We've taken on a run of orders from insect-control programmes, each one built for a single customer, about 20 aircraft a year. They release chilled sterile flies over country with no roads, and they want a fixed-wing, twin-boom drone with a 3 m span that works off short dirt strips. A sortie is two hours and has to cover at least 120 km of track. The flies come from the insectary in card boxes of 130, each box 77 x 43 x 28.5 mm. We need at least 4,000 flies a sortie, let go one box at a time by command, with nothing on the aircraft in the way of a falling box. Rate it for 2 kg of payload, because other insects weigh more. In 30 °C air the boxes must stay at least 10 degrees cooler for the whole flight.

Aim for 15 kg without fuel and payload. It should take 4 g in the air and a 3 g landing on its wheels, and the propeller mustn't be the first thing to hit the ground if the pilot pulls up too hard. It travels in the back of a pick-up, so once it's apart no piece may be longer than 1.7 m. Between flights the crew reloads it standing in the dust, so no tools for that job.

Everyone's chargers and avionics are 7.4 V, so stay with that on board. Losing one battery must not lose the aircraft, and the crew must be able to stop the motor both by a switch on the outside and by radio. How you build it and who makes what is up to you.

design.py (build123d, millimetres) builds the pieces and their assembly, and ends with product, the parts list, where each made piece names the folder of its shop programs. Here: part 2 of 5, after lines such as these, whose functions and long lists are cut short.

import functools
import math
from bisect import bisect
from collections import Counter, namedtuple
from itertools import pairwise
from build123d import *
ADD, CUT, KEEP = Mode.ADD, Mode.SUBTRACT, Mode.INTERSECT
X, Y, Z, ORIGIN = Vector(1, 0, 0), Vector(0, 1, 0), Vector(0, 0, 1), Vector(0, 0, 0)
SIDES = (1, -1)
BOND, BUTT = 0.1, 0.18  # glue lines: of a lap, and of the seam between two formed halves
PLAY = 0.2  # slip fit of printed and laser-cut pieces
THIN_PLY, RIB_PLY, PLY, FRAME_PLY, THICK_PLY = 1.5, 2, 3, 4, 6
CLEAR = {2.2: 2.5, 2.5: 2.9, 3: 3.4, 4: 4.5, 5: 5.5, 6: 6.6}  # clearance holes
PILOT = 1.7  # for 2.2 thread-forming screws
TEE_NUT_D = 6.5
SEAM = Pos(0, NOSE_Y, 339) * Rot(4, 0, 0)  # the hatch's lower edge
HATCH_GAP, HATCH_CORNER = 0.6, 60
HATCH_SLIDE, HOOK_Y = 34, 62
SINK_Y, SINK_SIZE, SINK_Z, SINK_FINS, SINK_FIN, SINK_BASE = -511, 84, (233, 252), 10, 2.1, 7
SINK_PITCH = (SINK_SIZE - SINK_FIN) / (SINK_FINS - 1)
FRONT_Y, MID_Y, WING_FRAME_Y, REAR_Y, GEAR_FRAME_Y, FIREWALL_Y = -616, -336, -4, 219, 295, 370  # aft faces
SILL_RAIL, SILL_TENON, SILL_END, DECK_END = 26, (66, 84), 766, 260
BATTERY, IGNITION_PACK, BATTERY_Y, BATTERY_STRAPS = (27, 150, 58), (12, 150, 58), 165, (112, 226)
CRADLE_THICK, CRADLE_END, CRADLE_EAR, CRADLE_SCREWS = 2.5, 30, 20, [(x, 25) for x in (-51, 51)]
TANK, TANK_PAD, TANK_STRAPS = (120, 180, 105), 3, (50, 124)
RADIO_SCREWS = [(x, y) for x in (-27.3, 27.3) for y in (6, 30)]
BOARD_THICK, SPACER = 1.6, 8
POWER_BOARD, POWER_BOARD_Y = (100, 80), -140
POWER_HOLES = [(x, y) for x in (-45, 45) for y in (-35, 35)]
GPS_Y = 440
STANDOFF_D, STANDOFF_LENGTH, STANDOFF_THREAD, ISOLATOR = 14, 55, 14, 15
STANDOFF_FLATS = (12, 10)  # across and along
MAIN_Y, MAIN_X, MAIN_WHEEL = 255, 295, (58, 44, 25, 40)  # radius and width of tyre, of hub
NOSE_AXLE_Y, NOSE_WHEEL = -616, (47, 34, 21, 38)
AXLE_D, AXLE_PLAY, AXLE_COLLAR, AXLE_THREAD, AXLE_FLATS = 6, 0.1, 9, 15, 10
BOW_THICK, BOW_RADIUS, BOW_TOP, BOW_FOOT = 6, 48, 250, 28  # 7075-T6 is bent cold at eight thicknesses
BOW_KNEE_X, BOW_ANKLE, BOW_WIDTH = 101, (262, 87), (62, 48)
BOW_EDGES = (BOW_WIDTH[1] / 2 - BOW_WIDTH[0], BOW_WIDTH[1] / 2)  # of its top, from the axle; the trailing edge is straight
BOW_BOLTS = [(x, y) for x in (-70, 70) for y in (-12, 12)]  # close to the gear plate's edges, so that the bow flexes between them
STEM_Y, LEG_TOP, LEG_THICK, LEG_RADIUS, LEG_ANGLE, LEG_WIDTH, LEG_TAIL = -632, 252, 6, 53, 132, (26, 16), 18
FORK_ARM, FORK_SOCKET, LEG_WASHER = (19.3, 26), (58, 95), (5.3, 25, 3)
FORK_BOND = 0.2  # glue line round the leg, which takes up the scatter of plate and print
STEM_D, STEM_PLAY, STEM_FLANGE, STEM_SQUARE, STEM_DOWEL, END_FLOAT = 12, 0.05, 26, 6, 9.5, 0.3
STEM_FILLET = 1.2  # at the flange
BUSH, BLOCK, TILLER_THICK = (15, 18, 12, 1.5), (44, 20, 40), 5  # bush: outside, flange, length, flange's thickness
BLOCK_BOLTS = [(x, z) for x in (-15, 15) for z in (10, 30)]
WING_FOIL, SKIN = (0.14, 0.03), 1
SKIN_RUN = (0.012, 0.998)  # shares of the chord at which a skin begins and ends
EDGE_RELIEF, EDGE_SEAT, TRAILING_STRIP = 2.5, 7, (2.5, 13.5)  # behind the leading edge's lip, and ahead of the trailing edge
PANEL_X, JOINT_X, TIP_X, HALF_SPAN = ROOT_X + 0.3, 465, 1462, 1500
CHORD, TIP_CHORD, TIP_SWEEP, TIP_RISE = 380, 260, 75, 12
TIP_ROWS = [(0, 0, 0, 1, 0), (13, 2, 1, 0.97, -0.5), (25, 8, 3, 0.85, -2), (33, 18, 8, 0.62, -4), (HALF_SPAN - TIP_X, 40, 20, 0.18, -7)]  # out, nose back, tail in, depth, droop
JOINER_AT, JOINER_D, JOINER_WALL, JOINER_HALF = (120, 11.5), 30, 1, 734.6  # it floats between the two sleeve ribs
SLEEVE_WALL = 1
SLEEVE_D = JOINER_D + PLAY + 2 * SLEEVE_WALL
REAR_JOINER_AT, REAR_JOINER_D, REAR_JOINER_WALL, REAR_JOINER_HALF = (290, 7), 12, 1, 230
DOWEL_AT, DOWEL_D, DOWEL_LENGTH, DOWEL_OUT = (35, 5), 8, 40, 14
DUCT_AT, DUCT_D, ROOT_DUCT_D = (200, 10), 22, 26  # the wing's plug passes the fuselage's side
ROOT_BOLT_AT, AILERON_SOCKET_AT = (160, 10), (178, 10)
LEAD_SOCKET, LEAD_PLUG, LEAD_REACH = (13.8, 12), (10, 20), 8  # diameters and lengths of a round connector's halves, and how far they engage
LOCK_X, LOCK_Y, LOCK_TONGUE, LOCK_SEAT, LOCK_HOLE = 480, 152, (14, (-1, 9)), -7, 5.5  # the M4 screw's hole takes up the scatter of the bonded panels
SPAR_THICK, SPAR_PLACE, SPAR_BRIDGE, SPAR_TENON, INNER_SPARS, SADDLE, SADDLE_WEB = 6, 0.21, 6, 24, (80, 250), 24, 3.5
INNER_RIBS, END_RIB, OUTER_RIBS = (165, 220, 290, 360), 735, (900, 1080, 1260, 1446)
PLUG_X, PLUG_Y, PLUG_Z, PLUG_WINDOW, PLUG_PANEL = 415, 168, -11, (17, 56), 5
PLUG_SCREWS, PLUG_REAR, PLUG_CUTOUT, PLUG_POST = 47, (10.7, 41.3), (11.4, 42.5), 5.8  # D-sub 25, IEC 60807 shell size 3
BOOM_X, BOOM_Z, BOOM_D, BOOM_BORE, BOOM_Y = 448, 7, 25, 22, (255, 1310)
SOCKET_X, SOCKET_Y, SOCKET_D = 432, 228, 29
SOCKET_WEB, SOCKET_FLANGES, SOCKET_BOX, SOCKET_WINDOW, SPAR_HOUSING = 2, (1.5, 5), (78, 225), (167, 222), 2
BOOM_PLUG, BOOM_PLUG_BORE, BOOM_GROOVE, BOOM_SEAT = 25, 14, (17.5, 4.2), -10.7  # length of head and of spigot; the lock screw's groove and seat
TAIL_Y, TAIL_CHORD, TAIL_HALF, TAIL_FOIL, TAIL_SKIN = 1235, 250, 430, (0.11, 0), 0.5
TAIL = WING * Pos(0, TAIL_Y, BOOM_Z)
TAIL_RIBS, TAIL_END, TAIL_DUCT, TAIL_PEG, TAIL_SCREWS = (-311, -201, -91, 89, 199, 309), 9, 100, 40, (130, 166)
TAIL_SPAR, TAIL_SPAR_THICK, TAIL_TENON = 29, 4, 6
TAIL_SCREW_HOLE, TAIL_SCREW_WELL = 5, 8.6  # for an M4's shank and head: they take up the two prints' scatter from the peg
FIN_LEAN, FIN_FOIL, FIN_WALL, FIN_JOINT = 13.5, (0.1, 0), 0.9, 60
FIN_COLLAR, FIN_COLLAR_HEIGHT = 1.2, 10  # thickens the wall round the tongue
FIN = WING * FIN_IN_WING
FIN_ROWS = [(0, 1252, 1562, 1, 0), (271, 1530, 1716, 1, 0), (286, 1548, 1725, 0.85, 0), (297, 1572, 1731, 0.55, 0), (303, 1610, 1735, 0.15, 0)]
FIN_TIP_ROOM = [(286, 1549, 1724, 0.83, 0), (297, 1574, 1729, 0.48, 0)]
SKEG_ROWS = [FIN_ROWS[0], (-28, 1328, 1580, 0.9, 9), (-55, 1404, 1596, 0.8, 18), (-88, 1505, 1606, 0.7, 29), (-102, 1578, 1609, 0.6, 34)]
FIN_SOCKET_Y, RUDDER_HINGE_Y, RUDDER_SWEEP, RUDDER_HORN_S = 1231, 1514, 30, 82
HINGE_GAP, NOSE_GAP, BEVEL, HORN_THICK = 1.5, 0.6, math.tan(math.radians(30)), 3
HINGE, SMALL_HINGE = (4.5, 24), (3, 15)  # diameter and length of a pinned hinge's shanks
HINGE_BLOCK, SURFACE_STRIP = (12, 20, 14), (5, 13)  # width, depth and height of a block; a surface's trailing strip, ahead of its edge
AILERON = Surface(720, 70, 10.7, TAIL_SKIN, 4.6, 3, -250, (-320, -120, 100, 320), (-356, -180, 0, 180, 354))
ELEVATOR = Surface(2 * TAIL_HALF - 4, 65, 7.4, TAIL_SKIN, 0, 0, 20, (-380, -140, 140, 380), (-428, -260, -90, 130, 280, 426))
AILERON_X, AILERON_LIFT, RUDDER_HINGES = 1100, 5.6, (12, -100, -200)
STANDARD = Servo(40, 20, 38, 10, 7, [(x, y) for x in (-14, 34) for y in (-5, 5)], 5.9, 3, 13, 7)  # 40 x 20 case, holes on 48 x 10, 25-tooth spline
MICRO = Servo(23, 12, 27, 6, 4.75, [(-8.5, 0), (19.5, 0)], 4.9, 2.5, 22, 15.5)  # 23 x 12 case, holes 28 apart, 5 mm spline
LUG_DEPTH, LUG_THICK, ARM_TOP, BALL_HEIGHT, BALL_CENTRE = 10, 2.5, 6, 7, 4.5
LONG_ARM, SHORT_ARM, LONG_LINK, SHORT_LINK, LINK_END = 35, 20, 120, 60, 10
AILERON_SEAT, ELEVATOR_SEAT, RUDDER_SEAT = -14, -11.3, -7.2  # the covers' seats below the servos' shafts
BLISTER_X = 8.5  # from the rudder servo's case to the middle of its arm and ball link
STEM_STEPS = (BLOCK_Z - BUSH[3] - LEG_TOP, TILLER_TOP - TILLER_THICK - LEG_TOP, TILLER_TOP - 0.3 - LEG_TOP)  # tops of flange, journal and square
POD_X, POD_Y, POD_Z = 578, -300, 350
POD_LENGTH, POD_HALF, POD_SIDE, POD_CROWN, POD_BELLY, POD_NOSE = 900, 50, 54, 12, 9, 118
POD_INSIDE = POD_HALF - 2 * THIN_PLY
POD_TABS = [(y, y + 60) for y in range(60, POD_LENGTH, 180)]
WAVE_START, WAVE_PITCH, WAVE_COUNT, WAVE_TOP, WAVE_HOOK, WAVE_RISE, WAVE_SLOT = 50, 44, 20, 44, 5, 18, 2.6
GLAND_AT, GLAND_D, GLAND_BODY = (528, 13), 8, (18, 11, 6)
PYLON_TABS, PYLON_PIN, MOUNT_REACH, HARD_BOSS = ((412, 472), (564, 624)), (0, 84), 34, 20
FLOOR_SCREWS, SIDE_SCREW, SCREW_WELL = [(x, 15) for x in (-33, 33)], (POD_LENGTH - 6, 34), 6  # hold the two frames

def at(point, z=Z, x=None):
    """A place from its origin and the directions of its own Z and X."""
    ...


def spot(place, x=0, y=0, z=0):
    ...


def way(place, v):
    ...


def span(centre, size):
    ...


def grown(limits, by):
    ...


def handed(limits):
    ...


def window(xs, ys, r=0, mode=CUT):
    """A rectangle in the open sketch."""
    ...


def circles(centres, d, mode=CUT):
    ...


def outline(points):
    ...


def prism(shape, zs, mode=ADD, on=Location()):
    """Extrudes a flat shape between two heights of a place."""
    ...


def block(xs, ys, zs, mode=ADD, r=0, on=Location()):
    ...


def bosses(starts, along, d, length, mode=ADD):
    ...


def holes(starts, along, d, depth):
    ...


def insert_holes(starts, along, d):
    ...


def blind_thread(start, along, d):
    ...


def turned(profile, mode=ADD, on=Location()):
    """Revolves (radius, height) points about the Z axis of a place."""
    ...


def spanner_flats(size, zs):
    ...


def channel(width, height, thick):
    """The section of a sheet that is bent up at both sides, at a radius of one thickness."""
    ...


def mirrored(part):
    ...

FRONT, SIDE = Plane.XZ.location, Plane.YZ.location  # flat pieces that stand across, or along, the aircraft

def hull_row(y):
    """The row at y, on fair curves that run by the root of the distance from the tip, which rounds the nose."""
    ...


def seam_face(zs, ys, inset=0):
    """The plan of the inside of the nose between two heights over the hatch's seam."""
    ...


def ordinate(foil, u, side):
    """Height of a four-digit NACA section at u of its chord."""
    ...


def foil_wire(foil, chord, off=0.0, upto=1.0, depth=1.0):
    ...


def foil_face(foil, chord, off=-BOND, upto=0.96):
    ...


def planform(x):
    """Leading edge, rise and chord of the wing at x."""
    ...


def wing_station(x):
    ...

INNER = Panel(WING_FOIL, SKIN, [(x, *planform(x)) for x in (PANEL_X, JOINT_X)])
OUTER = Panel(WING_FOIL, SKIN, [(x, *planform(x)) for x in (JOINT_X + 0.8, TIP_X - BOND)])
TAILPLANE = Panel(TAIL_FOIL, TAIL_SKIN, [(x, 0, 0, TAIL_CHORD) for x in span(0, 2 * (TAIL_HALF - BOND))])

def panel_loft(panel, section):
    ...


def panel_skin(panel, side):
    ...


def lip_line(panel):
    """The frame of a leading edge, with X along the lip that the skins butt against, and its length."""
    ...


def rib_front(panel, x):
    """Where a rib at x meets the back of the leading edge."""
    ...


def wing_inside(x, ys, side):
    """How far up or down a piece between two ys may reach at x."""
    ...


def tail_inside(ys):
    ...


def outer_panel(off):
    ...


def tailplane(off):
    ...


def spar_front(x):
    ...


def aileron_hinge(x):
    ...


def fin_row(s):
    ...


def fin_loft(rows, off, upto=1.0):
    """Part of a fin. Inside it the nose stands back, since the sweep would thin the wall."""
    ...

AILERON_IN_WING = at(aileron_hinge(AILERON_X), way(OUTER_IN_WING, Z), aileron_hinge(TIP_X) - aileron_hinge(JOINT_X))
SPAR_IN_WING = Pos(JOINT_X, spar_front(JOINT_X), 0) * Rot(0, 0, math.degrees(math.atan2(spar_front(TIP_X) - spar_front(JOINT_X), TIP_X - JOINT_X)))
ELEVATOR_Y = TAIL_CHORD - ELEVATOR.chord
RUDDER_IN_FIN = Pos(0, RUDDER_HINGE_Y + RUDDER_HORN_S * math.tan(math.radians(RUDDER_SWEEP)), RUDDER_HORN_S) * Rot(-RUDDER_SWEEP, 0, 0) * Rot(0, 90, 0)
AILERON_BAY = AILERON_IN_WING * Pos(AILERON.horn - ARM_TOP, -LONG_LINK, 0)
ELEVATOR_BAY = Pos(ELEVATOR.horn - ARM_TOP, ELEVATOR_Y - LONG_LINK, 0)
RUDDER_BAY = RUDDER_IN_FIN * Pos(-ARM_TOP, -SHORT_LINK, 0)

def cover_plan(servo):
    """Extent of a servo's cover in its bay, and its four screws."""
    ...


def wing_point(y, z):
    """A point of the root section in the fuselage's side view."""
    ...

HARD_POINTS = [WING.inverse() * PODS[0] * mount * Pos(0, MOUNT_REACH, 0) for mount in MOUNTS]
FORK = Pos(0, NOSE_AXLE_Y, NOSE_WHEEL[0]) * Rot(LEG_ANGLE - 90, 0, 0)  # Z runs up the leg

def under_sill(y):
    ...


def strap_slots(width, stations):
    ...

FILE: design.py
def make_sill():
    """Rails along the hatch's seam, with the battery deck in the nose and a bridge for the satellite aerial."""
    heights = (HATCH_GAP - PLY, HATCH_GAP)
    along = lambda y: spot(SEAM.inverse(), 0, y, under_sill(y)).Y
    with BuildPart() as sill:
        with BuildSketch():
            add(seam_face(heights, (10, SILL_END)))
            for ys in ((DECK_END, GPS_Y - 24), (GPS_Y + 24, SILL_END + 5)):
                add(seam_face(heights, ys, SILL_RAIL), mode=CUT)
            window((-44, 44), (128, 213), 8)
            circles([(x, BATTERY_Y + y) for x, y in CRADLE_SCREWS], CLEAR[3])
            window(span(0, 16 + 2 * PLAY), (HOOK_Y - 5 - HATCH_SLIDE, HOOK_Y + 4 + PLAY))
            strap_slots(2 * BATTERY[0] + IGNITION_PACK[0], BATTERY_STRAPS)
            for y, thick, out in ((FRONT_Y, THICK_PLY, 0), (MID_Y, FRAME_PLY, 20)):
                for xs in handed([x + out for x in SILL_TENON]):
                    window(grown(xs, BOND), (along(y - thick) - BOND, along(y) + 0.3))
        extrude(amount=PLY)
    return sill.part


CRADLE = (2 * BATTERY[0] + IGNITION_PACK[0], BATTERY[1] + 2 * CRADLE_THICK + 0.6)
CRADLE_EARS = (grown([x for x, _ in CRADLE_SCREWS], 6), span(CRADLE_SCREWS[0][1], CRADLE_EAR))


def make_battery_cradle():
    """Its ends stop the packs fore and aft. It is of steel, because the nose wants the weight."""
    with BuildPart() as cradle:
        prism(channel(CRADLE[1], CRADLE_END, CRADLE_THICK), span(0, CRADLE[0]), on=SIDE)
        block(*CRADLE_EARS, (0, CRADLE_THICK), r=4)
        holes(CRADLE_SCREWS, Z, CLEAR[3], CRADLE_THICK)
    return cradle.part


def make_doubler():
    """Spreads the joiners' load into the shell's side."""
    with BuildPart() as doubler:
        with BuildSketch():
            add(outline([(60, 436), (325, 436), *((y, hull_row(y)[3] + 1) for y in (325, 290, 245, 200, 150, 100, 60))]))
            for centre, d in ((JOINER_AT, SLEEVE_D + PLAY), (REAR_JOINER_AT, REAR_JOINER_D + PLAY), (DUCT_AT, ROOT_DUCT_D), (ROOT_BOLT_AT, CLEAR[5])):
                circles([wing_point(*centre)], d)
        extrude(amount=PLY)
    return doubler.part


def make_tank_pad():
    with BuildPart() as pad:
        block(span(0, TANK[0] - 4), span(0, TANK[1]), (0, TANK_PAD), r=8)
    return pad.part


def make_heat_sink():
    """Fins up, as it is milled."""
    height = SINK_Z[1] - SINK_Z[0]
    with BuildPart() as sink:
        block(span(0, SINK_SIZE), span(0, SINK_SIZE), (0, height), r=2)
        with BuildSketch(Plane.XY.offset(SINK_BASE)):
            with GridLocations(SINK_PITCH, 0, SINK_FINS - 1, 1):
                Rectangle(SINK_PITCH - SINK_FIN, SINK_SIZE + 2)
        extrude(amount=height, mode=CUT)
        holes(RADIO_SCREWS, Z, 3, SINK_BASE)
    return sink.part


def make_power_board():
    with BuildPart() as board:
        block(span(0, POWER_BOARD[0]), span(0, POWER_BOARD[1]), (0, BOARD_THICK))
        holes(POWER_HOLES, Z, 3.2, BOARD_THICK)
    return board.part


def make_standoff():
    r = STANDOFF_D / 2
    with BuildPart() as standoff:
        turned([(2.1, STANDOFF_THREAD), (2.5, STANDOFF_THREAD), (2.5, 0), (r - 0.5, 0), (r, 0.5), (r, STANDOFF_LENGTH - 0.5), (r - 0.5, STANDOFF_LENGTH),
                (2.5, STANDOFF_LENGTH), (2.5, STANDOFF_LENGTH - STANDOFF_THREAD), (2.1, STANDOFF_LENGTH - STANDOFF_THREAD)])
        spanner_flats(STANDOFF_FLATS[0], (STANDOFF_LENGTH - STANDOFF_FLATS[1], STANDOFF_LENGTH))
    return standoff.part


# ======== Landing gear ========

BOW_SLOPE = math.degrees(math.atan2(BOW_TOP - BOW_THICK / 2 - BOW_ANKLE[1], BOW_ANKLE[0] - BOW_KNEE_X))
BOW_TAPER = (BOW_TOP - 15, BOW_ANKLE[1] + 15)  # heights between which the legs narrow


def make_main_bow():
    mid = BOW_TOP - BOW_THICK / 2
    leg = [(BOW_KNEE_X, mid), BOW_ANKLE, (BOW_ANKLE[0], BOW_FOOT)]
    fore, aft = BOW_EDGES
    edge = [(-aft, BOW_FOOT), (-aft, BOW_TAPER[1]), (fore, BOW_TAPER[0]), (fore, BOW_TOP + 1), (aft, BOW_TOP + 1), (aft, BOW_FOOT)]
    with BuildPart() as bow:
        with BuildSketch(Plane.XZ):
            with BuildLine():
                FilletPolyline(*[(-x, z) for x, z in leg[::-1]], *leg, radius=BOW_RADIUS + BOW_THICK / 2)
                offset(amount=BOW_THICK / 2)
            make_face()
        extrude(amount=BOW_WIDTH[0], both=True)
        prism(outline(edge), (-300, 300), KEEP, SIDE)
        holes([(x, y, BOW_TOP) for x, y in BOW_BOLTS], -Z, CLEAR[5], BOW_THICK)
        holes([(-300, 0, MAIN_WHEEL[0])], X, AXLE_D + PLAY, 600)
    return bow.part


LEG_MID = LEG_RADIUS + LEG_THICK / 2
LEG_CENTRE_Z = LEG_TOP - LEG_THICK - LEG_RADIUS
LEG_STRAIGHT = (LEG_CENTRE_Z + LEG_MID * math.cos(math.radians(LEG_ANGLE)) - NOSE_WHEEL[0]) / way(FORK, Z).Z  # from the bow to the axle
LEG_CENTRE_Y = spot(FORK, 0, LEG_MID, LEG_STRAIGHT).Y
LEG_TAPER = (LEG_TOP - 12, LEG_CENTRE_Z - 8)


def make_nose_leg():
    round_it = lambda r, a: (LEG_CENTRE_Y - r * math.sin(math.radians(a)), LEG_CENTRE_Z + r * math.cos(math.radians(a)))
    foot = lambda y: tuple(spot(FORK, 0, y, FORK_SOCKET[0]))[1:]
    edge = [(LEG_WIDTH[1] / 2, 0), (LEG_WIDTH[1] / 2, LEG_TAPER[1]), (LEG_WIDTH[0] / 2, LEG_TAPER[0]), (LEG_WIDTH[0] / 2, LEG_TOP + 1)]
    outer, tail = LEG_RADIUS + LEG_THICK, STEM_Y + LEG_TAIL
    with BuildPart() as leg:
        with BuildSketch(Plane.YZ):
            with BuildLine():
                for r in (LEG_RADIUS, outer):
                    ThreePointArc(*[round_it(r, a) for a in (0, 90, LEG_ANGLE)])
                Polyline(round_it(outer, 0), (tail, LEG_TOP), (tail, LEG_TOP - LEG_THICK), round_it(LEG_RADIUS, 0))
                Polyline(round_it(outer, LEG_ANGLE), foot(-LEG_THICK / 2), foot(LEG_THICK / 2), round_it(LEG_RADIUS, LEG_ANGLE))
            make_face()
        extrude(amount=LEG_WIDTH[0], both=True)
        prism(outline(edge + [(-x, z) for x, z in edge[::-1]]), (500, 800), KEEP, FRONT)
        holes([(0, STEM_Y, LEG_TOP)], -Z, CLEAR[5], LEG_THICK)
        holes([(0, STEM_Y + STEM_DOWEL, LEG_TOP)], -Z, 3.1, LEG_THICK)
    return leg.part


def make_nose_fork():
    inner, outer = FORK_ARM
    neck = LEG_WIDTH[1] / 2 + 1.8
    with BuildPart() as fork:
        with BuildSketch(Plane.XZ) as front:
            add(outline([(-outer, -12), (outer, -12), (outer, 56), (neck + 1, 72), (neck, FORK_SOCKET[1]), (-neck, FORK_SOCKET[1]), (-neck - 1, 72), (-outer, 56)]))
            fillet([v for v in front.vertices() if 50 < v.Y < 80], 18)
            window((-inner, inner), (-40, NOSE_WHEEL[0] + 5), 14)
        extrude(amount=12, both=True)
        with BuildSketch(Plane.YZ) as side:
            add(outline([(-12, -11), (12, -11), (7, 50), (4.6, FORK_SOCKET[1]), (-4.6, FORK_SOCKET[1]), (-7, 50)]))
            fillet(side.vertices().group_by(Axis.Y)[0], 5)
        extrude(amount=outer + 1, both=True, mode=KEEP)
        block(span(0, LEG_WIDTH[1] + 2 * FORK_BOND), span(0, LEG_THICK + 2 * FORK_BOND), FORK_SOCKET, CUT)
        holes([(-outer, 0, 0)], X, AXLE_D + BOND, 2 * outer)
    return fork.part


def make_steering_stem():
    flange, journal, top = STEM_STEPS
    r, big = (STEM_D - STEM_PLAY) / 2, STEM_FLANGE / 2
    with BuildPart() as stem:
        turned([(0, 0), (big - 0.5, 0), (big, 0.5), (big, flange), (r, flange), (r, top - 0.5), (r - 0.5, top), (0, top)])
        fillet(stem.edges().filter_by(GeomType.CIRCLE).sort_by_distance(Z * flange)[0], STEM_FILLET)
        with BuildSketch(Plane.XY.offset(journal)):
            Circle(STEM_D)
            Rectangle(STEM_SQUARE - STEM_PLAY, STEM_SQUARE - STEM_PLAY, mode=CUT)
        extrude(amount=TILLER_THICK, mode=CUT)
        blind_thread(ORIGIN, Z, 5)
        blind_thread(Z * top, -Z, 3)
        holes([(0, STEM_DOWEL, 0)], Z, 3, flange)
    return stem.part


def make_steering_block():
    with BuildPart() as bearing:
        block(span(0, BLOCK[0]), span(0, BLOCK[1]), (0, BLOCK[2]))
        holes([ORIGIN], Z, BUSH[0], BLOCK[2])
        chamfer(bearing.edges().filter_by(GeomType.CIRCLE), 0.4)
        holes([(x, -BLOCK[1] / 2, z) for x, z in BLOCK_BOLTS], Y, 4, BLOCK[1])
    return bearing.part


def make_tiller():
    with BuildPart() as tiller:
        with BuildSketch():
            with Locations((SHORT_ARM / 2, 0)):
                SlotCenterToCenter(SHORT_ARM, STEM_D + 4)
            Rectangle(STEM_SQUARE, STEM_SQUARE, mode=CUT)
            circles([(SHORT_ARM, 0)], 3)
        extrude(amount=TILLER_THICK)
    return tiller.part


AXLE_GROOVE = MAIN_X + MAIN_WHEEL[3] / 2 - BOW_ANKLE[0] - BOW_THICK / 2 + 1.7  # from the collar's seat on the bow
AXLE_END, CLIP_GROOVE = AXLE_GROOVE + 4, (5, 0.75)  # DIN 6799, size 5


def make_main_axle():
    r, root, width, end = (AXLE_D - AXLE_PLAY) / 2, CLIP_GROOVE[0] / 2, CLIP_GROOVE[1], AXLE_END
    with BuildPart() as axle:
        turned([(0, -AXLE_THREAD), (2.4, -AXLE_THREAD), (3, 0.6 - AXLE_THREAD), (3, 0), (6, 0), (6, AXLE_COLLAR + 0.3), (r, AXLE_COLLAR + 0.3),
                (r, AXLE_GROOVE), (root, AXLE_GROOVE), (root, AXLE_GROOVE + width), (r, AXLE_GROOVE + width),
                (r, end - 0.5), (r - 0.5, end), (0, end)])
        spanner_flats(AXLE_FLATS, (0, end))
    return axle.part


def make_nose_axle():
    r, half = (AXLE_D - AXLE_PLAY) / 2, FORK_ARM[1]
    with BuildPart() as axle:
        turned([(0, -half), (r - 0.3, -half), (r, 0.3 - half), (r, half - 0.3), (r - 0.3, half), (0, half)])
        for side in SIDES:
            blind_thread(Z * side * half, -Z * side, 3)
    return axle.part


# ======== Wing ========

def neck_heights(panel, side):
    """Where the relief behind a leading edge's lip has its floor, at both ends."""
    return [chord * ordinate(panel.foil, SKIN_RUN[0], side) - side * panel.skin for *_, chord in panel.ends]


def leading_edge(panel):
    """A spruce nose with a rebate for each skin, which closes the torsion box"""
    lip, length = lip_line(panel)
    ends = grown((0, length), -EDGE_SEAT * way(lip, X).Y)
    (low_a, low_b), (high_a, high_b) = neck_heights(panel, -1), neck_heights(panel, 1)

    def part_of(off, ys):
        with BuildPart() as part:
            add(lip.inverse() * panel_loft(panel, lambda chord: foil_wire(panel.foil, chord, off, 0.1)))
            block(ends, ys, (-40, 40), KEEP)
        return part.part
    with BuildPart() as strip:
        add(part_of(panel.skin, (-20, 0)))
        prism(outline([(ends[0], low_a), (ends[1], low_b), (ends[1], high_b), (ends[0], high_a)]), (-EDGE_RELIEF, 0), on=FRONT)
        add(part_of(-BOND, (EDGE_RELIEF, EDGE_SEAT)))
    return strip.part


def make_inner_leading_edge():
    return leading_edge(INNER)


def make_port_leading_edge():
    return leading_edge(OUTER)


def make_starboard_leading_edge():
    return mirrored(leading_edge(OUTER))


TRAILING_SECTION = [(-ahead, CHORD * ordinate(WING_FOIL, 1 - ahead / CHORD, side) - side * BOND / 2) for side in SIDES for ahead in TRAILING_STRIP[::side]]
INNER_TRAILING, OUTER_TRAILING = (PANEL_X, SOCKET_X - BOND), (JOINT_X + 1.5, END_RIB + PLY)


def trailing_place(xs):
    a, b = (spot(wing_station(x), planform(x)[2]) for x in xs)
    return at((a + b) / 2, (b - a).cross(Y), b - a)


def trailing_strip(section, length):
    """A spruce wedge to which both skins are glued"""
    with BuildPart() as strip:
        prism(outline(section), span(0, length), on=SIDE)
    return strip.part


def make_inner_trailing_edge():
    return trailing_strip(TRAILING_SECTION, INNER_TRAILING[1] - INNER_TRAILING[0])


def make_outer_trailing_edge():
    return trailing_strip(TRAILING_SECTION, OUTER_TRAILING[1] - OUTER_TRAILING[0])


def inner_skin(side):
    with BuildPart() as skin:
        add(panel_skin(INNER, side))
        block((SOCKET_X - BOND, JOINT_X + 10), (SOCKET_Y - BOND, CHORD + 10), (-50, 50), CUT, 3.5)
        if side < 0:
            block(span(PLUG_X, PLUG_WINDOW[0]), span(PLUG_Y, PLUG_WINDOW[1]), (-50, 0), CUT, 3.5)
    return skin.part


def outer_skin(side):
    aileron = (END_RIB + PLY, HALF_SPAN)
    with BuildPart() as skin:
        add(panel_skin(OUTER, side))
        prism(outline([(x, aileron_hinge(x).Y - HINGE_GAP) for x in aileron] + [(x, CHORD + 20) for x in aileron[::-1]]), (-50, 60), CUT)
        if side < 0:
            holes([(LOCK_X, LOCK_Y, 0)], -Z, 9, 30)
            holes([(p.position.X, p.position.Y, 10) for p in HARD_POINTS], -Z, HARD_BOSS + 2, 40)
            xs, ys, _ = cover_plan(STANDARD)
            block(grown(xs, 0.4), grown(ys, 0.4), (-40, 0), CUT, 4.4, AILERON_BAY)
    return skin.part


def make_port_inner_upper_skin():
    return inner_skin(1)


def make_port_inner_lower_skin():
    return inner_skin(-1)


def make_starboard_inner_upper_skin():
    return mirrored(inner_skin(1))


def make_starboard_inner_lower_skin():
    return mirrored(inner_skin(-1))


def make_port_outer_upper_skin():
    return outer_skin(1)


def make_port_outer_lower_skin():
    return outer_skin(-1)


def make_starboard_outer_upper_skin():
    return mirrored(outer_skin(1))


def make_starboard_outer_lower_skin():
    return mirrored(outer_skin(-1))


def rib(x, thick, bores, slots=(), end=None, side=1):
    """A rib with its inboard face at x. Slots take the spars from one side; end cuts it off at the aileron's spar"""
    nose, rise, chord = planform(x + thick)
    with BuildPart() as piece:
        with BuildSketch():
            add(Pos(nose, rise) * foil_face(WING_FOIL, chord))
            window((-10, rib_front(INNER if x < JOINT_X else OUTER, x + thick)), (-50, 80))
            for centre, d in bores:
                circles([centre], d)
            for ys in slots:
                window(ys, (wing_inside(x, ys, -side) + side * SPAR_BRIDGE, side * 80))
            if end:
                window((end, 2 * CHORD), (-50, 80))
        extrude(amount=thick)
    return piece.part


SLEEVE_BORE, DUCT_BORE = (JOINER_AT, SLEEVE_D + PLAY), (DUCT_AT, DUCT_D)
INNER_BORES = (SLEEVE_BORE, DUCT_BORE, (REAR_JOINER_AT, REAR_JOINER_D + PLAY), ((48, 6), 28), ((230, 10), 24), ((163, 11), 30))


def make_root_rib():
    return rib(PANEL_X, THICK_PLY, (*INNER_BORES[:-1], (ROOT_BOLT_AT, TEE_NUT_D)))


def make_inner_rib():
    return rib(INNER_RIBS[0], RIB_PLY, INNER_BORES, [grown((y, y + PLY), BOND) for y in INNER_SPARS])


def make_joint_rib():
    with BuildPart() as piece:
        add(rib(JOINT_X, FRAME_PLY, (SLEEVE_BORE, (AILERON_SOCKET_AT, DUCT_D), (DOWEL_AT, DOWEL_D + PLAY), ((215, 10), 28), ((250, 10), 22), ((282, 8), 16))))
        block(grown(spar_slot(JOINT_X, FRAME_PLY), BOND), span(JOINER_AT[1], SPAR_TENON + PLAY), (0, FRAME_PLY), CUT)
        block(span(LOCK_Y, LOCK_TONGUE[0] + 1), grown(LOCK_TONGUE[1], 0.5), (0, FRAME_PLY), CUT)
    return piece.part


def spar_slot(x, thick):
    return spar_front(x) - 0.05, spar_front(x + thick) + SPAR_THICK + 0.05


def make_sleeve_rib():
    """Shuts the sleeve's end, and so stops the joiner."""
    return rib(END_RIB, PLY, (DUCT_BORE, ((70, 9), 24), ((250, 11), 18)), [spar_slot(END_RIB, PLY)], side=-1)


def outer_rib(x):
    nose, rise, chord = planform(x)
    bores = [((nose + u * chord, rise + chord * ordinate(WING_FOIL, u, 0)), round(d * chord)) for u, d in ((0.12, 0.06), (0.33, 0.085), (0.46, 0.08), (0.58, 0.06))]
    return rib(x, RIB_PLY, bores, [spar_slot(x, RIB_PLY)], aileron_hinge(x + RIB_PLY).Y - HINGE_GAP - SPAR_THICK - 0.02)


def make_outer_rib_a():
    return outer_rib(OUTER_RIBS[0])


def make_outer_rib_b():
    return outer_rib(OUTER_RIBS[1])


def make_outer_rib_c():
    return outer_rib(OUTER_RIBS[2])


def make_outer_rib_d():
    return outer_rib(OUTER_RIBS[3])


def inner_spar(y):
    low, high = (wing_inside(PANEL_X, (y, y + PLY), side) for side in (-1, 1))
    with BuildPart() as spar:
        with BuildSketch():
            window((PANEL_X + THICK_PLY, SOCKET_X), (low, high), mode=ADD)
            window((SOCKET_X, SOCKET_X + SPAR_HOUSING), span(JOINER_AT[1], SPAR_TENON), mode=ADD)
            for x in INNER_RIBS:
                window(grown((x, x + RIB_PLY), BOND), (low - 1, low + SPAR_BRIDGE + BOND))
        extrude(amount=PLY)
    return spar.part


def make_inner_front_spar():
    return inner_spar(INNER_SPARS[0])


def make_inner_rear_spar():
    return inner_spar(INNER_SPARS[1])


def make_main_spar():
    along = lambda x: (x - JOINT_X) / way(SPAR_IN_WING, X).X
    edge = lambda x, side: wing_inside(x, spar_slot(x, 0), side)
    start, end = JOINT_X + FRAME_PLY + 0.3, OUTER_RIBS[-1] + 5
    with BuildPart() as spar:
        with BuildSketch():
            add(outline([(along(x), edge(x, side)) for x, side in ((start, -1), (end, -1), (end, 1), (start, 1))]))
            window((0.5, along(start)), span(JOINER_AT[1], SPAR_TENON), mode=ADD)
            window((along(END_RIB) - BOND, along(END_RIB + PLY) + 0.4), (edge(END_RIB, 1) - SPAR_BRIDGE - BOND, 80))
            for x, thick in (*((x, RIB_PLY) for x in OUTER_RIBS[:-1]), (OUTER_RIBS[-1], 10)):
                window((along(x) - BOND, along(x + thick) + 0.4), (-50, edge(x, -1) + SPAR_BRIDGE + BOND))
        extrude(amount=SPAR_THICK)
    return spar.part


def make_aileron_spar():
    """Closes the wing ahead of the aileron and takes its hinges"""
    def edge(s, side):
        p = spot(AILERON_IN_WING, s, -HINGE_GAP)
        return s, wing_inside(p.X, (p.Y - SPAR_THICK, p.Y), side) - p.Z
    ends = END_RIB + PLY - AILERON_X, TIP_X - AILERON_X
    with BuildPart() as spar:
        with BuildSketch():
            add(outline([edge(ends[0], -1), edge(ends[1], -1), edge(ends[1], 1), edge(ends[0], 1)]))
            circles([(x, 0) for x in AILERON.hinges], HINGE[0] + BOND)
        extrude(amount=SPAR_THICK)
    return spar.part


def tube(d, wall, length):
    with BuildPart() as piece:
        with BuildSketch():
            Circle(d / 2)
            Circle(d / 2 - wall, mode=CUT)
        extrude(amount=length)
    return piece.part


def make_centre_sleeve():
    return tube(SLEEVE_D, SLEEVE_WALL, 2 * PANEL_X)


def make_inner_sleeve():
    return tube(SLEEVE_D, SLEEVE_WALL, JOINT_X - PANEL_X)


def make_outer_sleeve():
    return tube(SLEEVE_D, SLEEVE_WALL, END_RIB - JOINT_X)


def make_main_joiner():
    return tube(JOINER_D, JOINER_WALL, 2 * JOINER_HALF)


def make_rear_joiner():
    return tube(REAR_JOINER_D, REAR_JOINER_WALL, 2 * REAR_JOINER_HALF)

def make_port_boom_socket():
    """The inner panel's end rib: a closed box from the boom's bore to the front spar. Behind the skins' notch it is the wing's surface."""
    front, lock = BOOM_Y[0] - BOOM_PLUG, (BOOM_X, BOOM_Y[0] - BOOM_PLUG / 2, BOOM_SEAT)
    stations = [[a + (b - a) * k / 6 for a, b in (SOCKET_BOX, SOCKET_FLANGES)] for k in range(7)]
    with BuildPart() as socket:
        prism(foil_face(WING_FOIL, CHORD, SKIN, 1), (SOCKET_X, JOINT_X), on=SIDE)
        block((SOCKET_X, JOINT_X + 10), (SOCKET_Y, CHORD + 10), (-50, 50), KEEP, 3.6)
        prism(foil_face(WING_FOIL, CHORD, upto=0.63), (SOCKET_X, JOINT_X), on=SIDE)
        prism(foil_face(WING_FOIL, CHORD, -1.2, (SOCKET_BOX[0] - SOCKET_WEB) / CHORD), (SOCKET_X, JOINT_X - SOCKET_WEB), CUT, SIDE)
        prism(outline([(y, wing_inside(JOINT_X, [y], side) - side * flange) for side in SIDES for y, flange in stations[::side]]), grown((SOCKET_X, JOINT_X), -SOCKET_WEB), CUT, SIDE)
        bosses([(BOOM_X, front - 3, BOOM_Z)], Y, SOCKET_D, CHORD)
        block((0, TIP_X), (rib_front(INNER, JOINT_X), CHORD - 0.5), (-50, 50), KEEP)
        bosses([(JOINT_X, *DOWEL_AT)], -X, DOWEL_D + 6, DOWEL_LENGTH - DOWEL_OUT + 2)
        bosses([(JOINT_X, *JOINER_AT)], -X, SLEEVE_D + 3, JOINT_X - SOCKET_X)
        bosses([(SOCKET_X, *AILERON_SOCKET_AT)], X, LEAD_SOCKET[0] + 4, LEAD_SOCKET[1])
        block((SOCKET_X, SOCKET_X + 5), (SOCKET_BOX[0], INNER_SPARS[0] + PLY + 3), span(JOINER_AT[1], SPAR_TENON + 8))
        block((JOINT_X - 5, LOCK_X + 7), span(LOCK_Y, LOCK_TONGUE[0]), LOCK_TONGUE[1], r=2)  # the outer panel is screwed to this tongue
        bosses([lock], Z, 10, 3)
        for y in INNER_SPARS:
            block((SOCKET_X, SOCKET_X + SPAR_HOUSING + BOND), grown((y, y + PLY), BOND), span(JOINER_AT[1], SPAR_TENON + PLAY), CUT)
        block(SOCKET_WINDOW, span(DUCT_AT[1], 28), (JOINT_X - SOCKET_WEB, JOINT_X), CUT, 10, SIDE)  # for fingers at the two plugs
        holes([(JOINT_X, SOCKET_BOX[0] + 12, JOINER_AT[1])], -X, 14, SOCKET_WEB)  # lets the powder out
        holes([(JOINT_X, *DOWEL_AT)], -X, DOWEL_D + BOND, DOWEL_LENGTH - DOWEL_OUT)
        for centre, d in (SLEEVE_BORE, DUCT_BORE, (AILERON_SOCKET_AT, LEAD_SOCKET[0] + PLAY)):
            holes([(SOCKET_X, *centre)], X, d, JOINT_X - SOCKET_X)
        holes([(BOOM_X, front, BOOM_Z)], Y, BOOM_D + PLAY, CHORD)
        holes([(BOOM_X, front, BOOM_Z)], -Y, BOOM_PLUG_BORE + 4, 6)
        turned([(0, 0), (BOOM_D / 2 + 0.9, 0), (0, -BOOM_D / 2 - 0.9)], CUT, at((BOOM_X, CHORD - 0.5, BOOM_Z), Y))
        holes([lock, (LOCK_X, LOCK_Y, LOCK_TONGUE[1][0])], Z, 5, 10)
    return socket.part


def make_starboard_boom_socket():
    return mirrored(make_port_boom_socket())


def make_plug_pad():
    """Carries the pod's socket inside the lower skin"""
    with BuildPart() as pad:
        prism(foil_face(WING_FOIL, CHORD), (-13, 13), on=SIDE)
        block((-14, 14), span(PLUG_Y, PLUG_WINDOW[1] + 6), (-30, PLUG_Z + PLUG_PANEL), KEEP)
        block(span(0, PLUG_WINDOW[0]), span(PLUG_Y, PLUG_WINDOW[1]), (-30, PLUG_Z), CUT, 3.5)
        block(span(0, PLUG_CUTOUT[0]), span(PLUG_Y, PLUG_CUTOUT[1]), (-30, 10), CUT, 2)
        block(span(0, 3.2), span(PLUG_Y, PLUG_SCREWS + 3.2), (-30, 10), CUT, 1.5)
    return pad.part


def make_port_hard_point():
    """A rib with two bosses for the pod, a web and two saddles that tie the sleeve to the main spar, and the seat of the panel's lock screw"""
    y, z = JOINER_AT
    root, end = JOINT_X + FRAME_PLY + BOND, END_RIB - BOND
    with BuildPart() as hard:
        block(span(POD_X, 3), (0, 320), (-40, 60))
        block((root, end), (0, y), span(z, SADDLE_WEB))
        for xs in ((root, root + SADDLE), (end - SADDLE, end)):
            bosses([(xs[0], y, z)], X, SLEEVE_D + 4, SADDLE)
            prism(outline([(xs[0], 0), *((x, spar_front(x) + SPAR_THICK + SADDLE_WEB) for x in xs), (xs[1], 0)]), (-40, 60))
            for level in span(z, SLEEVE_D + 1):
                block(xs, (0, y), span(level, 2))
        block((root, root + SADDLE), (y, LOCK_Y + 8), (-40, LOCK_TONGUE[1][0] - 0.05))
        add(outer_panel(-BOND), mode=KEEP)
        block((-50, END_RIB), (-CHORD, SPAR_THICK + BOND), (-50, 70), CUT, on=SPAR_IN_WING)
        bosses([(POD_X - 6, y, z)], X, SLEEVE_D + 4, 12)
        for point in HARD_POINTS:
            turned([(0, 0), (HARD_BOSS / 2, 0), (HARD_BOSS / 2, 13), (1, 24), (0, 24)], on=point)
            insert_holes([point.position], way(point, Z), 5)
        for centre, d in (SLEEVE_BORE, DUCT_BORE):
            holes([(JOINT_X, *centre)], X, d, END_RIB)
        holes([(LOCK_X, LOCK_Y, z)], -Z, LOCK_HOLE, 40)
        holes([(LOCK_X, LOCK_Y, LOCK_SEAT)], -Z, 9, 20)
    return hard.part


def make_starboard_hard_point():
    return mirrored(make_port_hard_point())


def make_port_wing_tip():
    def sections(rows, off, upto):
        return [Pos(out, back, droop) * wing_station(TIP_X) * foil_wire(WING_FOIL, TIP_CHORD - back - short, off, upto, depth) for out, back, short, depth, droop in rows]
    room = [(out, back + 1.5, short, depth - 0.07, droop) for out, back, short, depth, droop in ((-9, 0, 0, 1, 0), (1, 0, 0, 1, 0), *TIP_ROWS[1:4])]
    web = Vector(TIP_X + TIP_ROWS[1][0], TIP_SWEEP + 0.7 * TIP_CHORD, TIP_RISE + 5)  # between the two rooms inside
    with BuildPart() as aft_room:
        add(Solid.make_loft(sections(room[1:], -0.6, 0.9), ruled=True))
        block((TIP_X, HALF_SPAN), (web.Y, CHORD), (-50, 50), KEEP)
    with BuildPart() as tip:
        add(Solid.make_loft(sections(TIP_ROWS, SKIN, 1)))
        with BuildSketch() as spigot:
            add(foil_face(WING_FOIL, TIP_CHORD, upto=0.69))
            window((-10, rib_front(OUTER, TIP_X) - TIP_SWEEP + PLAY), (-50, 50))
        prism(spigot.sketch, (-8, 0), on=wing_station(TIP_X))
        add(Solid.make_loft(sections(room, -0.6, 0.68), ruled=True), mode=CUT)
        add(aft_room.part, mode=CUT)
        holes([web], -Y, 8, 8)
    return tip.part


def make_starboard_wing_tip():
    return mirrored(make_port_wing_tip())


# ======== Servo bays ========

def servo_cover(body, servo, seat):
    """A flush lid with two posts, on which the servo lies flat."""
    xs, ys, screws = cover_plan(servo)
    case = -servo.shaft, servo.length - servo.shaft
    with BuildPart() as cover:
        block(xs, ys, (-40, seat), r=4)
        add(body, mode=KEEP)
        block((-LUG_DEPTH - 9, -LUG_DEPTH), grown(case, 7.5), (seat, servo.width / 2 - 1))
        block((-LUG_DEPTH - 10, 0), grown(case, PLAY), (-servo.width / 2 - PLAY, 20), CUT)
        holes([(-LUG_DEPTH, y, z) for y, z in servo.holes], -X, PILOT, 9)
        block((2, servo.slot), span(0, 1.5 * servo.width + 4), (-40, 0), CUT, 2)
        holes([(x, y, seat) for x, y in screws], -Z, CLEAR[2.2], 10)
        holes([(x, y, seat - 1.2) for x, y in screws], -Z, 5, 10)
    return cover.part


def servo_frame(body, servo, seat):
    """The blank of the frame that a cover is screwed to"""
    xs, ys, screws = cover_plan(servo)
    with BuildPart() as frame:
        block(grown(xs, 4), grown(ys, 4), (-40, seat + 1.5), r=7)
        add(body, mode=KEEP)
        bosses([(x, y, seat) for x, y in screws], Z, 6, 6)
    return frame.part


def servo_pocket(servo, seat):
    xs, ys, screws = cover_plan(servo)
    with BuildPart() as pocket:
        block(grown(xs, 0.3), grown(ys, 0.3), (-40, seat), r=4.3)
        block(grown(xs, -2), grown(ys, -8.5), (seat, seat + 7))
        block(grown(xs, -8.5), grown(ys, -2), (seat, seat + 7))
        bosses([(x, y, seat) for x, y in screws], Z, PILOT, 7)
    return pocket.part


def make_port_servo_cover():
    return servo_cover(AILERON_BAY.inverse() * outer_panel(SKIN), STANDARD, AILERON_SEAT)


def make_starboard_servo_cover():
    return mirrored(make_port_servo_cover())


def make_port_servo_frame():
    with BuildPart() as frame:
        add(servo_frame(AILERON_BAY.inverse() * outer_panel(-BOND), STANDARD, AILERON_SEAT))
        add(servo_pocket(STANDARD, AILERON_SEAT), mode=CUT)
    return frame.part


def make_starboard_servo_frame():
    return mirrored(make_port_servo_frame())


def make_tail_servo_cover():
    return servo_cover(ELEVATOR_BAY.inverse() * tailplane(TAIL_SKIN), STANDARD, ELEVATOR_SEAT)


def make_tail_servo_frame():
    with BuildPart() as frame:
        add(servo_frame(ELEVATOR_BAY.inverse() * tailplane(-BOND), STANDARD, ELEVATOR_SEAT))
        add(servo_pocket(STANDARD, ELEVATOR_SEAT), mode=CUT)
    return frame.part


def make_port_fin_cover():
    return servo_cover(RUDDER_BAY.inverse() * fin_loft(FIN_ROWS[:2], FIN_WALL), MICRO, RUDDER_SEAT)


def make_starboard_fin_cover():
    return mirrored(make_port_fin_cover())


def make_port_blister():
    """The fairing over the rudder servo's arm, open aft."""
    rows = [(-21, 3, 14), (-17, 9, 24.5), (-10, 12, 29), (2, 13, 30.5), (20, 13, 30.5)]  # y, half width, height over the fin's middle

    def dome(wall):
        return Solid.make_loft([Pos(BLISTER_X, y + wall * (k == 0) + wall * (k == 4), 0) * FRONT * Wire([Edge.make_ellipse(w - wall, h - wall)]) for k, (y, w, h) in enumerate(rows)])
    with BuildPart() as blister:
        add(dome(0))
        add(dome(1.3), mode=CUT)
        block((-20, 40), (-30, 30), (-5, 40), CUT)
        add(RUDDER_BAY.inverse() * fin_loft(FIN_ROWS[:2], FIN_WALL + BOND / 2), mode=CUT)
    return blister.part


def make_starboard_blister():
    return mirrored(make_port_blister())


# ======== Ailerons and elevator: flat skins on a bevelled nose strip and ribs ========

def wedge(surface, y):
    """A point on the upper side of a surface's core."""
    return y, surface.half * (1 - y / surface.chord)


def nose_section(surface):
    shoulder = (NOSE_GAP + surface.half * BEVEL) / (1 + surface.half * BEVEL / surface.chord)
    (y0, z0), (y1, z1) = wedge(surface, shoulder), wedge(surface, shoulder + 3.5)
    return [(NOSE_GAP, 0), (y0, -z0), (y1, -z1), (y1, z1), (y0, z0)]


def surface_nose(surface):
    with BuildPart() as strip:
        prism(outline(nose_section(surface)), span(0, surface.length), on=SIDE)
        holes([(x, 0, 0) for x in surface.hinges], Y, HINGE[0] + BOND, 20)
    return strip.part


def surface_skin(surface, slotted):
    y, z = nose_section(surface)[-1]
    width, half = math.hypot(surface.chord - y, z), surface.length / 2
    with BuildPart() as skin:
        with BuildSketch():
            Polygon((-half, 0), (half, 0), (half - surface.skew, width), (-half - surface.skew, width), align=None)
            if slotted:
                window(grown((surface.horn - HORN_THICK, surface.horn), BOND), (-1, 17))
        extrude(amount=surface.skin)
    return skin.part


def wedge_section(surface, ys):
    (y0, z0), (y1, z1) = (wedge(surface, y) for y in sorted(ys))
    return [(y0, -z0), (y1, -z1), (y1, z1), (y0, z0)]


def rib_wedge(surface):
    return outline(wedge_section(surface, (nose_section(surface)[3][0], surface.chord - SURFACE_STRIP[1])))


def strip_section(surface):
    return wedge_section(surface, [surface.chord - ahead for ahead in SURFACE_STRIP])


def block_section(surface):
    return wedge_section(surface, (nose_section(surface)[3][0], HINGE[1]))


def surface_block(surface):
    """Behind the nose strip, it takes the rest of a hinge's shank"""
    with BuildPart() as piece:
        prism(outline(block_section(surface)), span(0, HINGE_BLOCK[0]), on=SIDE)
        holes([ORIGIN], Y, HINGE[0] + BOND, HINGE[1])
    return piece.part


def make_hinge_block():
    """Glued on the front of a rear spar, so that a hinge's whole shank lies in wood"""
    width, depth, height = HINGE_BLOCK
    with BuildPart() as piece:
        block(span(0, width), (-depth, 0), span(0, height))
        holes([ORIGIN], -Y, HINGE[0] + BOND, depth)
    return piece.part


def surface_rib(surface):
    with BuildPart() as piece:
        prism(rib_wedge(surface), (0, RIB_PLY))
    return piece.part


def horn_pin(surface):
    return tuple(spot(Rot(surface.droop, 0, 0), z=-LONG_ARM))[1:]


def surface_horn(surface):
    """A rib whose front end runs down into the control horn."""
    (y, z), (pin_y, pin_z) = nose_section(surface)[3], horn_pin(surface)
    with BuildPart() as horn:
        with BuildSketch():
            add(rib_wedge(surface))
            add(outline([(y, 0), (y, -z - 3), (pin_y - 3.5, pin_z + 2), (pin_y + 3.5, pin_z - 2), (y + 12, -z - 3), (y + 12, 0)]))
            circles([(pin_y, pin_z)], 9, ADD)
            circles([(pin_y, pin_z)], 3)
        extrude(amount=HORN_THICK)
    return horn.part


def surface_places(surface, axis):
    """Places of a surface's strips, upper and lower skin, horn, ribs and hinges."""
    core, (y, z) = axis * Rot(-surface.droop, 0, 0), nose_section(surface)[-1]
    slope = math.degrees(math.atan2(surface.half, surface.chord))
    return {"nose": core, "upper": core * Pos(0, y, z) * Rot(-slope, 0, 0), "lower": core * Pos(0, y, -z) * Rot(slope, 0, 0) * Pos(0, 0, -surface.skin),
            "strip": core * Pos(-0.9 * surface.skew, 0, 0), "horn": core * Pos(surface.horn - HORN_THICK, 0, 0) * SIDE, "ribs": [core * Pos(x, 0, 0) * SIDE for x in surface.ribs],
            "forks": [axis * Pos(x, 0, 0) for x in surface.hinges], "tongues": [core * Pos(x, 0, 0) for x in surface.hinges]}


def make_aileron_nose():
    return surface_nose(AILERON)


def make_aileron_upper_skin():
    return surface_skin(AILERON, False)


def make_aileron_lower_skin():
    return surface_skin(AILERON, True)


def make_aileron_rib():
    return surface_rib(AILERON)


def make_aileron_horn():
    return surface_horn(AILERON)


def make_aileron_block():
    return surface_block(AILERON)


def make_aileron_trailing_edge():
    return trailing_strip(strip_section(AILERON), AILERON.length)


def make_elevator_nose():
    return surface_nose(ELEVATOR)


def make_elevator_upper_skin():
    return surface_skin(ELEVATOR, False)


def make_elevator_lower_skin():
    return surface_skin(ELEVATOR, True)


def make_elevator_rib():
    return surface_rib(ELEVATOR)


def make_elevator_horn():
    return surface_horn(ELEVATOR)


def make_elevator_block():
    return surface_block(ELEVATOR)


def make_elevator_trailing_edge():
    return trailing_strip(strip_section(ELEVATOR), ELEVATOR.length)


# ======== Tail ========

TAIL_BACK = ELEVATOR_Y - HINGE_GAP  # aft face of the tailplane's rear spar


def tail_skin(side):
    with BuildPart() as skin:
        add(panel_skin(TAILPLANE, side))
        block(span(0, 2 * BOOM_X), (TAIL_BACK, 300), (-30, 30), CUT)
        if side < 0:
            xs, ys, _ = cover_plan(STANDARD)
            block(grown(xs, 0.4), grown(ys, 0.4), (-40, 0), CUT, 4.4, ELEVATOR_BAY)
    return skin.part


def make_tail_upper_skin():
    return tail_skin(1)


def make_tail_lower_skin():
    return tail_skin(-1)


def make_tail_leading_edge():
    return leading_edge(TAILPLANE)


def make_tail_rib():
    with BuildPart() as piece:
        with BuildSketch():
            add(foil_face(TAIL_FOIL, TAIL_CHORD))
            window((TAIL_SPAR + TAIL_SPAR_THICK, TAIL_BACK - FRAME_PLY), (-30, 30), mode=KEEP)
            window((TAIL_SPAR, TAIL_SPAR + TAIL_SPAR_THICK), span(0, TAIL_TENON), mode=ADD)
            for ys in ((42, 80), span(TAIL_DUCT, 28), (120, 150)):
                window(ys, span(0, 14), 6)
        extrude(amount=RIB_PLY)
    return piece.part


def make_tail_front_spar():
    """Its edges run unbroken: the ribs' mortises lie on the neutral axis"""
    with BuildPart() as spar:
        with BuildSketch():
            Rectangle(2 * (TAIL_HALF - TAIL_END), 2 * tail_inside([TAIL_SPAR]))
            for x in TAIL_RIBS:
                window(span(x + RIB_PLY / 2, 0.75 * TAIL_SPAR_THICK), span(0, TAIL_TENON + BOND))
        extrude(amount=TAIL_SPAR_THICK)
    return spar.part


def make_tail_rear_spar():
    with BuildPart() as spar:
        with BuildSketch():
            Rectangle(2 * (TAIL_HALF - TAIL_END), 2 * tail_inside([TAIL_BACK]))
            circles([(x, 0) for x in ELEVATOR.hinges], HINGE[0] + BOND)
        extrude(amount=FRAME_PLY)
    return spar.part


def make_tail_end_rib():
    """Takes the fin's peg and its two screws. Z = 0 is its inboard face"""
    with BuildPart() as piece:
        with BuildSketch():
            add(foil_face(TAIL_FOIL, TAIL_CHORD))
            window((rib_front(TAILPLANE, 0), TAIL_BACK), (-30, 30), mode=KEEP)
            window((TAIL_PEG + 7, TAIL_SCREWS[0] - 6), span(0, 21), 5)
            window(grown(TAIL_SCREWS, -6), span(0, 15), 5)
            circles([(TAIL_SPAR - 9, 0)], 14)
            circles([(TAIL_PEG, 0)], 8 + PLAY)
            circles([(y, 0) for y in TAIL_SCREWS], 5)
        extrude(amount=TAIL_END)
    return piece.part


def make_boom_plug():
    """Bonded into the boom's front end. The lock screw stands as a pin in its groove, however the plug is turned"""
    head, spigot, bore, root = BOOM_D / 2, BOOM_BORE / 2 - BOND, BOOM_PLUG_BORE / 2, BOOM_GROOVE[0] / 2
    fore, aft = span(-BOOM_PLUG / 2, BOOM_GROOVE[1])
    with BuildPart() as plug:
        turned([(bore, -BOOM_PLUG), (head - 1, -BOOM_PLUG), (head, 1 - BOOM_PLUG), (head, fore), (root, fore), (root, aft), (head, aft), (head, 0),
                (spigot, 0), (spigot, BOOM_PLUG - 1), (spigot - 1, BOOM_PLUG), (bore, BOOM_PLUG)])
    return plug.part


def make_port_fin_root():
    """The boom's rear socket, the skeg and the stub for the tailplane. The fin is bonded on above"""
    tail = FIN.inverse() * TAIL
    upper, inboard = [FIN_ROWS[0], fin_row(FIN_JOINT)], way(tail, -X)
    with BuildPart() as root:
        add(fin_loft(upper, FIN_WALL))
        add(fin_loft(SKEG_ROWS, FIN_WALL + 0.1))
        prism(foil_face(TAIL_FOIL, TAIL_CHORD, TAIL_SKIN, TAIL_BACK / TAIL_CHORD), (TAIL_HALF, BOOM_X - 1), on=tail * SIDE)
        add(fin_loft([fin_row(FIN_JOINT), fin_row(FIN_JOINT + 8)], -FIN_COLLAR - BOND, 0.45))  # tongue
        add(fin_loft([FIN_ROWS[0], fin_row(FIN_JOINT - 1.2)], 0, 0.97), mode=CUT)
        add(fin_loft(SKEG_ROWS[:4], -0.1, 0.96), mode=CUT)
        add(fin_loft([fin_row(FIN_JOINT - 3), fin_row(FIN_JOINT + 9)], -FIN_COLLAR - 1.1, 0.44), mode=CUT)
        bosses([(0, FIN_SOCKET_Y, 0)], Y, SOCKET_D - 1, BOOM_Y[1] + 1.5 - FIN_SOCKET_Y)
        holes([(0, BOOM_Y[1], 0)], -Y, BOOM_D + PLAY, 100)
        holes([(0, BOOM_Y[1], 0)], Y, BOOM_BORE - 2, 3)
        bosses([spot(tail, TAIL_HALF, TAIL_PEG)], inboard, 8, TAIL_END - 1)
        bosses([spot(tail, TAIL_HALF, TAIL_DUCT)], -inboard, LEAD_SOCKET[0] + 3, LEAD_REACH)
        holes([spot(tail, BOOM_X, TAIL_DUCT)], inboard, LEAD_SOCKET[0] + PLAY, 30)
        for ys in ((10, TAIL_PEG - 8), (TAIL_PEG + 8, BOOM_Y[1] - TAIL_Y - 3)):  # pockets in the stub
            block(ys, span(0, 14), (TAIL_HALF, TAIL_HALF + 3.5), CUT, 4, tail * SIDE)
        for y in TAIL_SCREWS:  # wells for the screws
            bosses([spot(tail, TAIL_HALF + 10, y)], inboard, 11, 9)
            holes([spot(tail, BOOM_X, y)], inboard, TAIL_SCREW_HOLE, 30)
            holes([spot(tail, TAIL_HALF + 6, y)], -inboard, TAIL_SCREW_WELL, 40)
    return root.part


def make_starboard_fin_root():
    return mirrored(make_port_fin_root())


def make_port_fin():
    with BuildPart() as room:
        for rows in pairwise([fin_row(FIN_JOINT + FIN_COLLAR_HEIGHT), FIN_ROWS[1], *FIN_TIP_ROOM]):
            add(fin_loft(rows, 0, 0.95))
        add(fin_loft([fin_row(FIN_JOINT - 1), fin_row(FIN_JOINT + FIN_COLLAR_HEIGHT + 1)], -FIN_COLLAR, 0.88))
        block((-400, 100), (-HINGE_GAP - 1.5, 200), (-30, 30), CUT, on=RUDDER_IN_FIN)
        for x in RUDDER_HINGES:  # blocks for the hinges
            block(span(x, 7), (-SMALL_HINGE[1] - 2, 0), (-30, 30), CUT, on=RUDDER_IN_FIN)
        block((-30, 30), (1446, 1600), (FIN_JOINT - 2, FIN_JOINT + 1.2), CUT)  # root rib
        block((-30, 30), (-0.5, 0.5), (0, 210), CUT, on=Pos(0, 1412, 80) * Rot(-42, 0, 0))  # web
        add(RUDDER_BAY * servo_frame(RUDDER_BAY.inverse() * fin_loft(FIN_ROWS[:2], 5), MICRO, RUDDER_SEAT), mode=CUT)
    with BuildPart() as fin:
        add(fin_loft([fin_row(FIN_JOINT), FIN_ROWS[1]], FIN_WALL))
        add(fin_loft(FIN_ROWS[1:], FIN_WALL))
        block((-400, 100), (-HINGE_GAP, 200), (-30, 30), CUT, on=RUDDER_IN_FIN)
        add(room.part, mode=CUT)
        add(RUDDER_BAY * servo_pocket(MICRO, RUDDER_SEAT), mode=CUT)
        holes([spot(RUDDER_IN_FIN, x) for x in RUDDER_HINGES], way(RUDDER_IN_FIN, -Y), SMALL_HINGE[0] + BOND, SMALL_HINGE[1] + 3)
    return fin.part


def make_starboard_fin():
    return mirrored(make_port_fin())


def make_rudder():
    here = RUDDER_IN_FIN.inverse()
    with BuildPart() as room:
        add(here * fin_loft([fin_row(FIN_JOINT), fin_row(FIN_ROWS[1][0] - 1)], 0, 0.96))
        block((-400, 100), (5, 200), (-30, 30), KEEP)
        for xs in (*(span(x, 7) for x in RUDDER_HINGES), span(-HORN_THICK / 2, 7)):
            block(xs, (0, SMALL_HINGE[1] + 2), (-30, 30), CUT)
    with BuildPart() as rudder:
        add(here * fin_loft([fin_row(FIN_JOINT + HINGE_GAP), FIN_ROWS[1]], FIN_WALL))
        add(here * fin_loft(FIN_ROWS[1:], FIN_WALL))
        prism(outline([(NOSE_GAP, 0), (NOSE_GAP + 20 * BEVEL, -20), (100, -20), (100, 20), (NOSE_GAP + 20 * BEVEL, 20)]), (-400, 100), KEEP, SIDE)
        add(room.part, mode=CUT)
        holes([(x, 0, 0) for x in RUDDER_HINGES], Y, SMALL_HINGE[0] + BOND, SMALL_HINGE[1] + 3)
        block(grown((-HORN_THICK, 0), BOND), grown((6, 15), BOND), (-20, 20), CUT)
    return rudder.part


def make_rudder_horn():
    with BuildPart() as horn:
        with BuildSketch():
            add(outline([(6, 5), (6, -6), (-3, 2.5 - SHORT_ARM), (3, -2.5 - SHORT_ARM), (15, -6), (15, 4)]))
            circles([(0, -SHORT_ARM)], 9, ADD)
            circles([(0, -SHORT_ARM)], 3)
        extrude(amount=HORN_THICK)
    return horn.part


# ======== Pods ========

def wave_strip(side, *bores):
    """The upper (1) or lower (-1) facing of a pod's side. Their hooked edges leave the wavy slot between them."""
    g, low, back = side * WAVE_SLOT / 2, WAVE_TOP - 4 * WAVE_HOOK, POD_SIDE * (side > 0)
    turn = math.acos(1 - 2 * WAVE_HOOK / WAVE_RISE)
    half_run = WAVE_RISE * math.sin(turn)
    with BuildPart() as strip:
        with BuildSketch():
            with BuildLine():
                edges, start = [], (0, WAVE_TOP + g)
                for k in range(WAVE_COUNT):
                    y = WAVE_START + k * WAVE_PITCH
                    top, waist, foot, centre = (y, WAVE_TOP + g), (y, WAVE_TOP - 2 * WAVE_HOOK - g), (y, low + g), y + WAVE_PITCH / 2
                    edges += [Edge.make_line(start, top), Edge.make_tangent_arc(top, X, waist), Edge.make_tangent_arc(waist, -X, foot)]
                    if k < WAVE_COUNT - 1:
                        lift, start = (centre - half_run, low + g), (centre + half_run, WAVE_TOP + g)
                        middle = (centre - g * math.sin(turn), WAVE_TOP - 2 * WAVE_HOOK + g * math.cos(turn))
                        edges += [Edge.make_line(foot, lift), Edge.make_tangent_arc(lift, X, middle), Edge.make_tangent_arc(start, -X, middle)]
                add(edges)
                Polyline(foot, (POD_LENGTH, low + g), (POD_LENGTH, back), (0, back), (0, WAVE_TOP + g))
            make_face()
            for centre, d in bores:
                circles([centre], d)
        extrude(amount=THIN_PLY)
    return strip.part


def make_upper_facing():
    return wave_strip(1, (SIDE_SCREW, CLEAR[2.2]))


def make_lower_facing():
    return wave_strip(-1)


def make_inboard_facing():
    return wave_strip(-1, (GLAND_AT, GLAND_D + PLAY))


def make_pod_wall():
    with BuildPart() as wall:
        with BuildSketch():
            window((0, POD_LENGTH), (0, POD_SIDE), mode=ADD)
            for ys in POD_TABS:
                for z in (0, POD_SIDE):
                    window(grown(ys, BOND), span(z, 2 * THIN_PLY))
            circles([GLAND_AT], GLAND_D + PLAY)
            circles([SIDE_SCREW], CLEAR[2.2])
        extrude(amount=THIN_PLY)
    return wall.part


def pod_panel():
    with BuildPart() as panel:
        with BuildSketch():
            window(span(0, 2 * POD_INSIDE), (0, POD_LENGTH), mode=ADD)
            for ys in POD_TABS:
                window(span(0, 2 * (POD_INSIDE + THIN_PLY)), ys, mode=ADD)
        extrude(amount=THIN_PLY)
    return panel.part


def make_pod_floor():
    with BuildPart() as floor:
        add(pod_panel())
        holes(FLOOR_SCREWS, Z, CLEAR[2.2], THIN_PLY)
    return floor.part
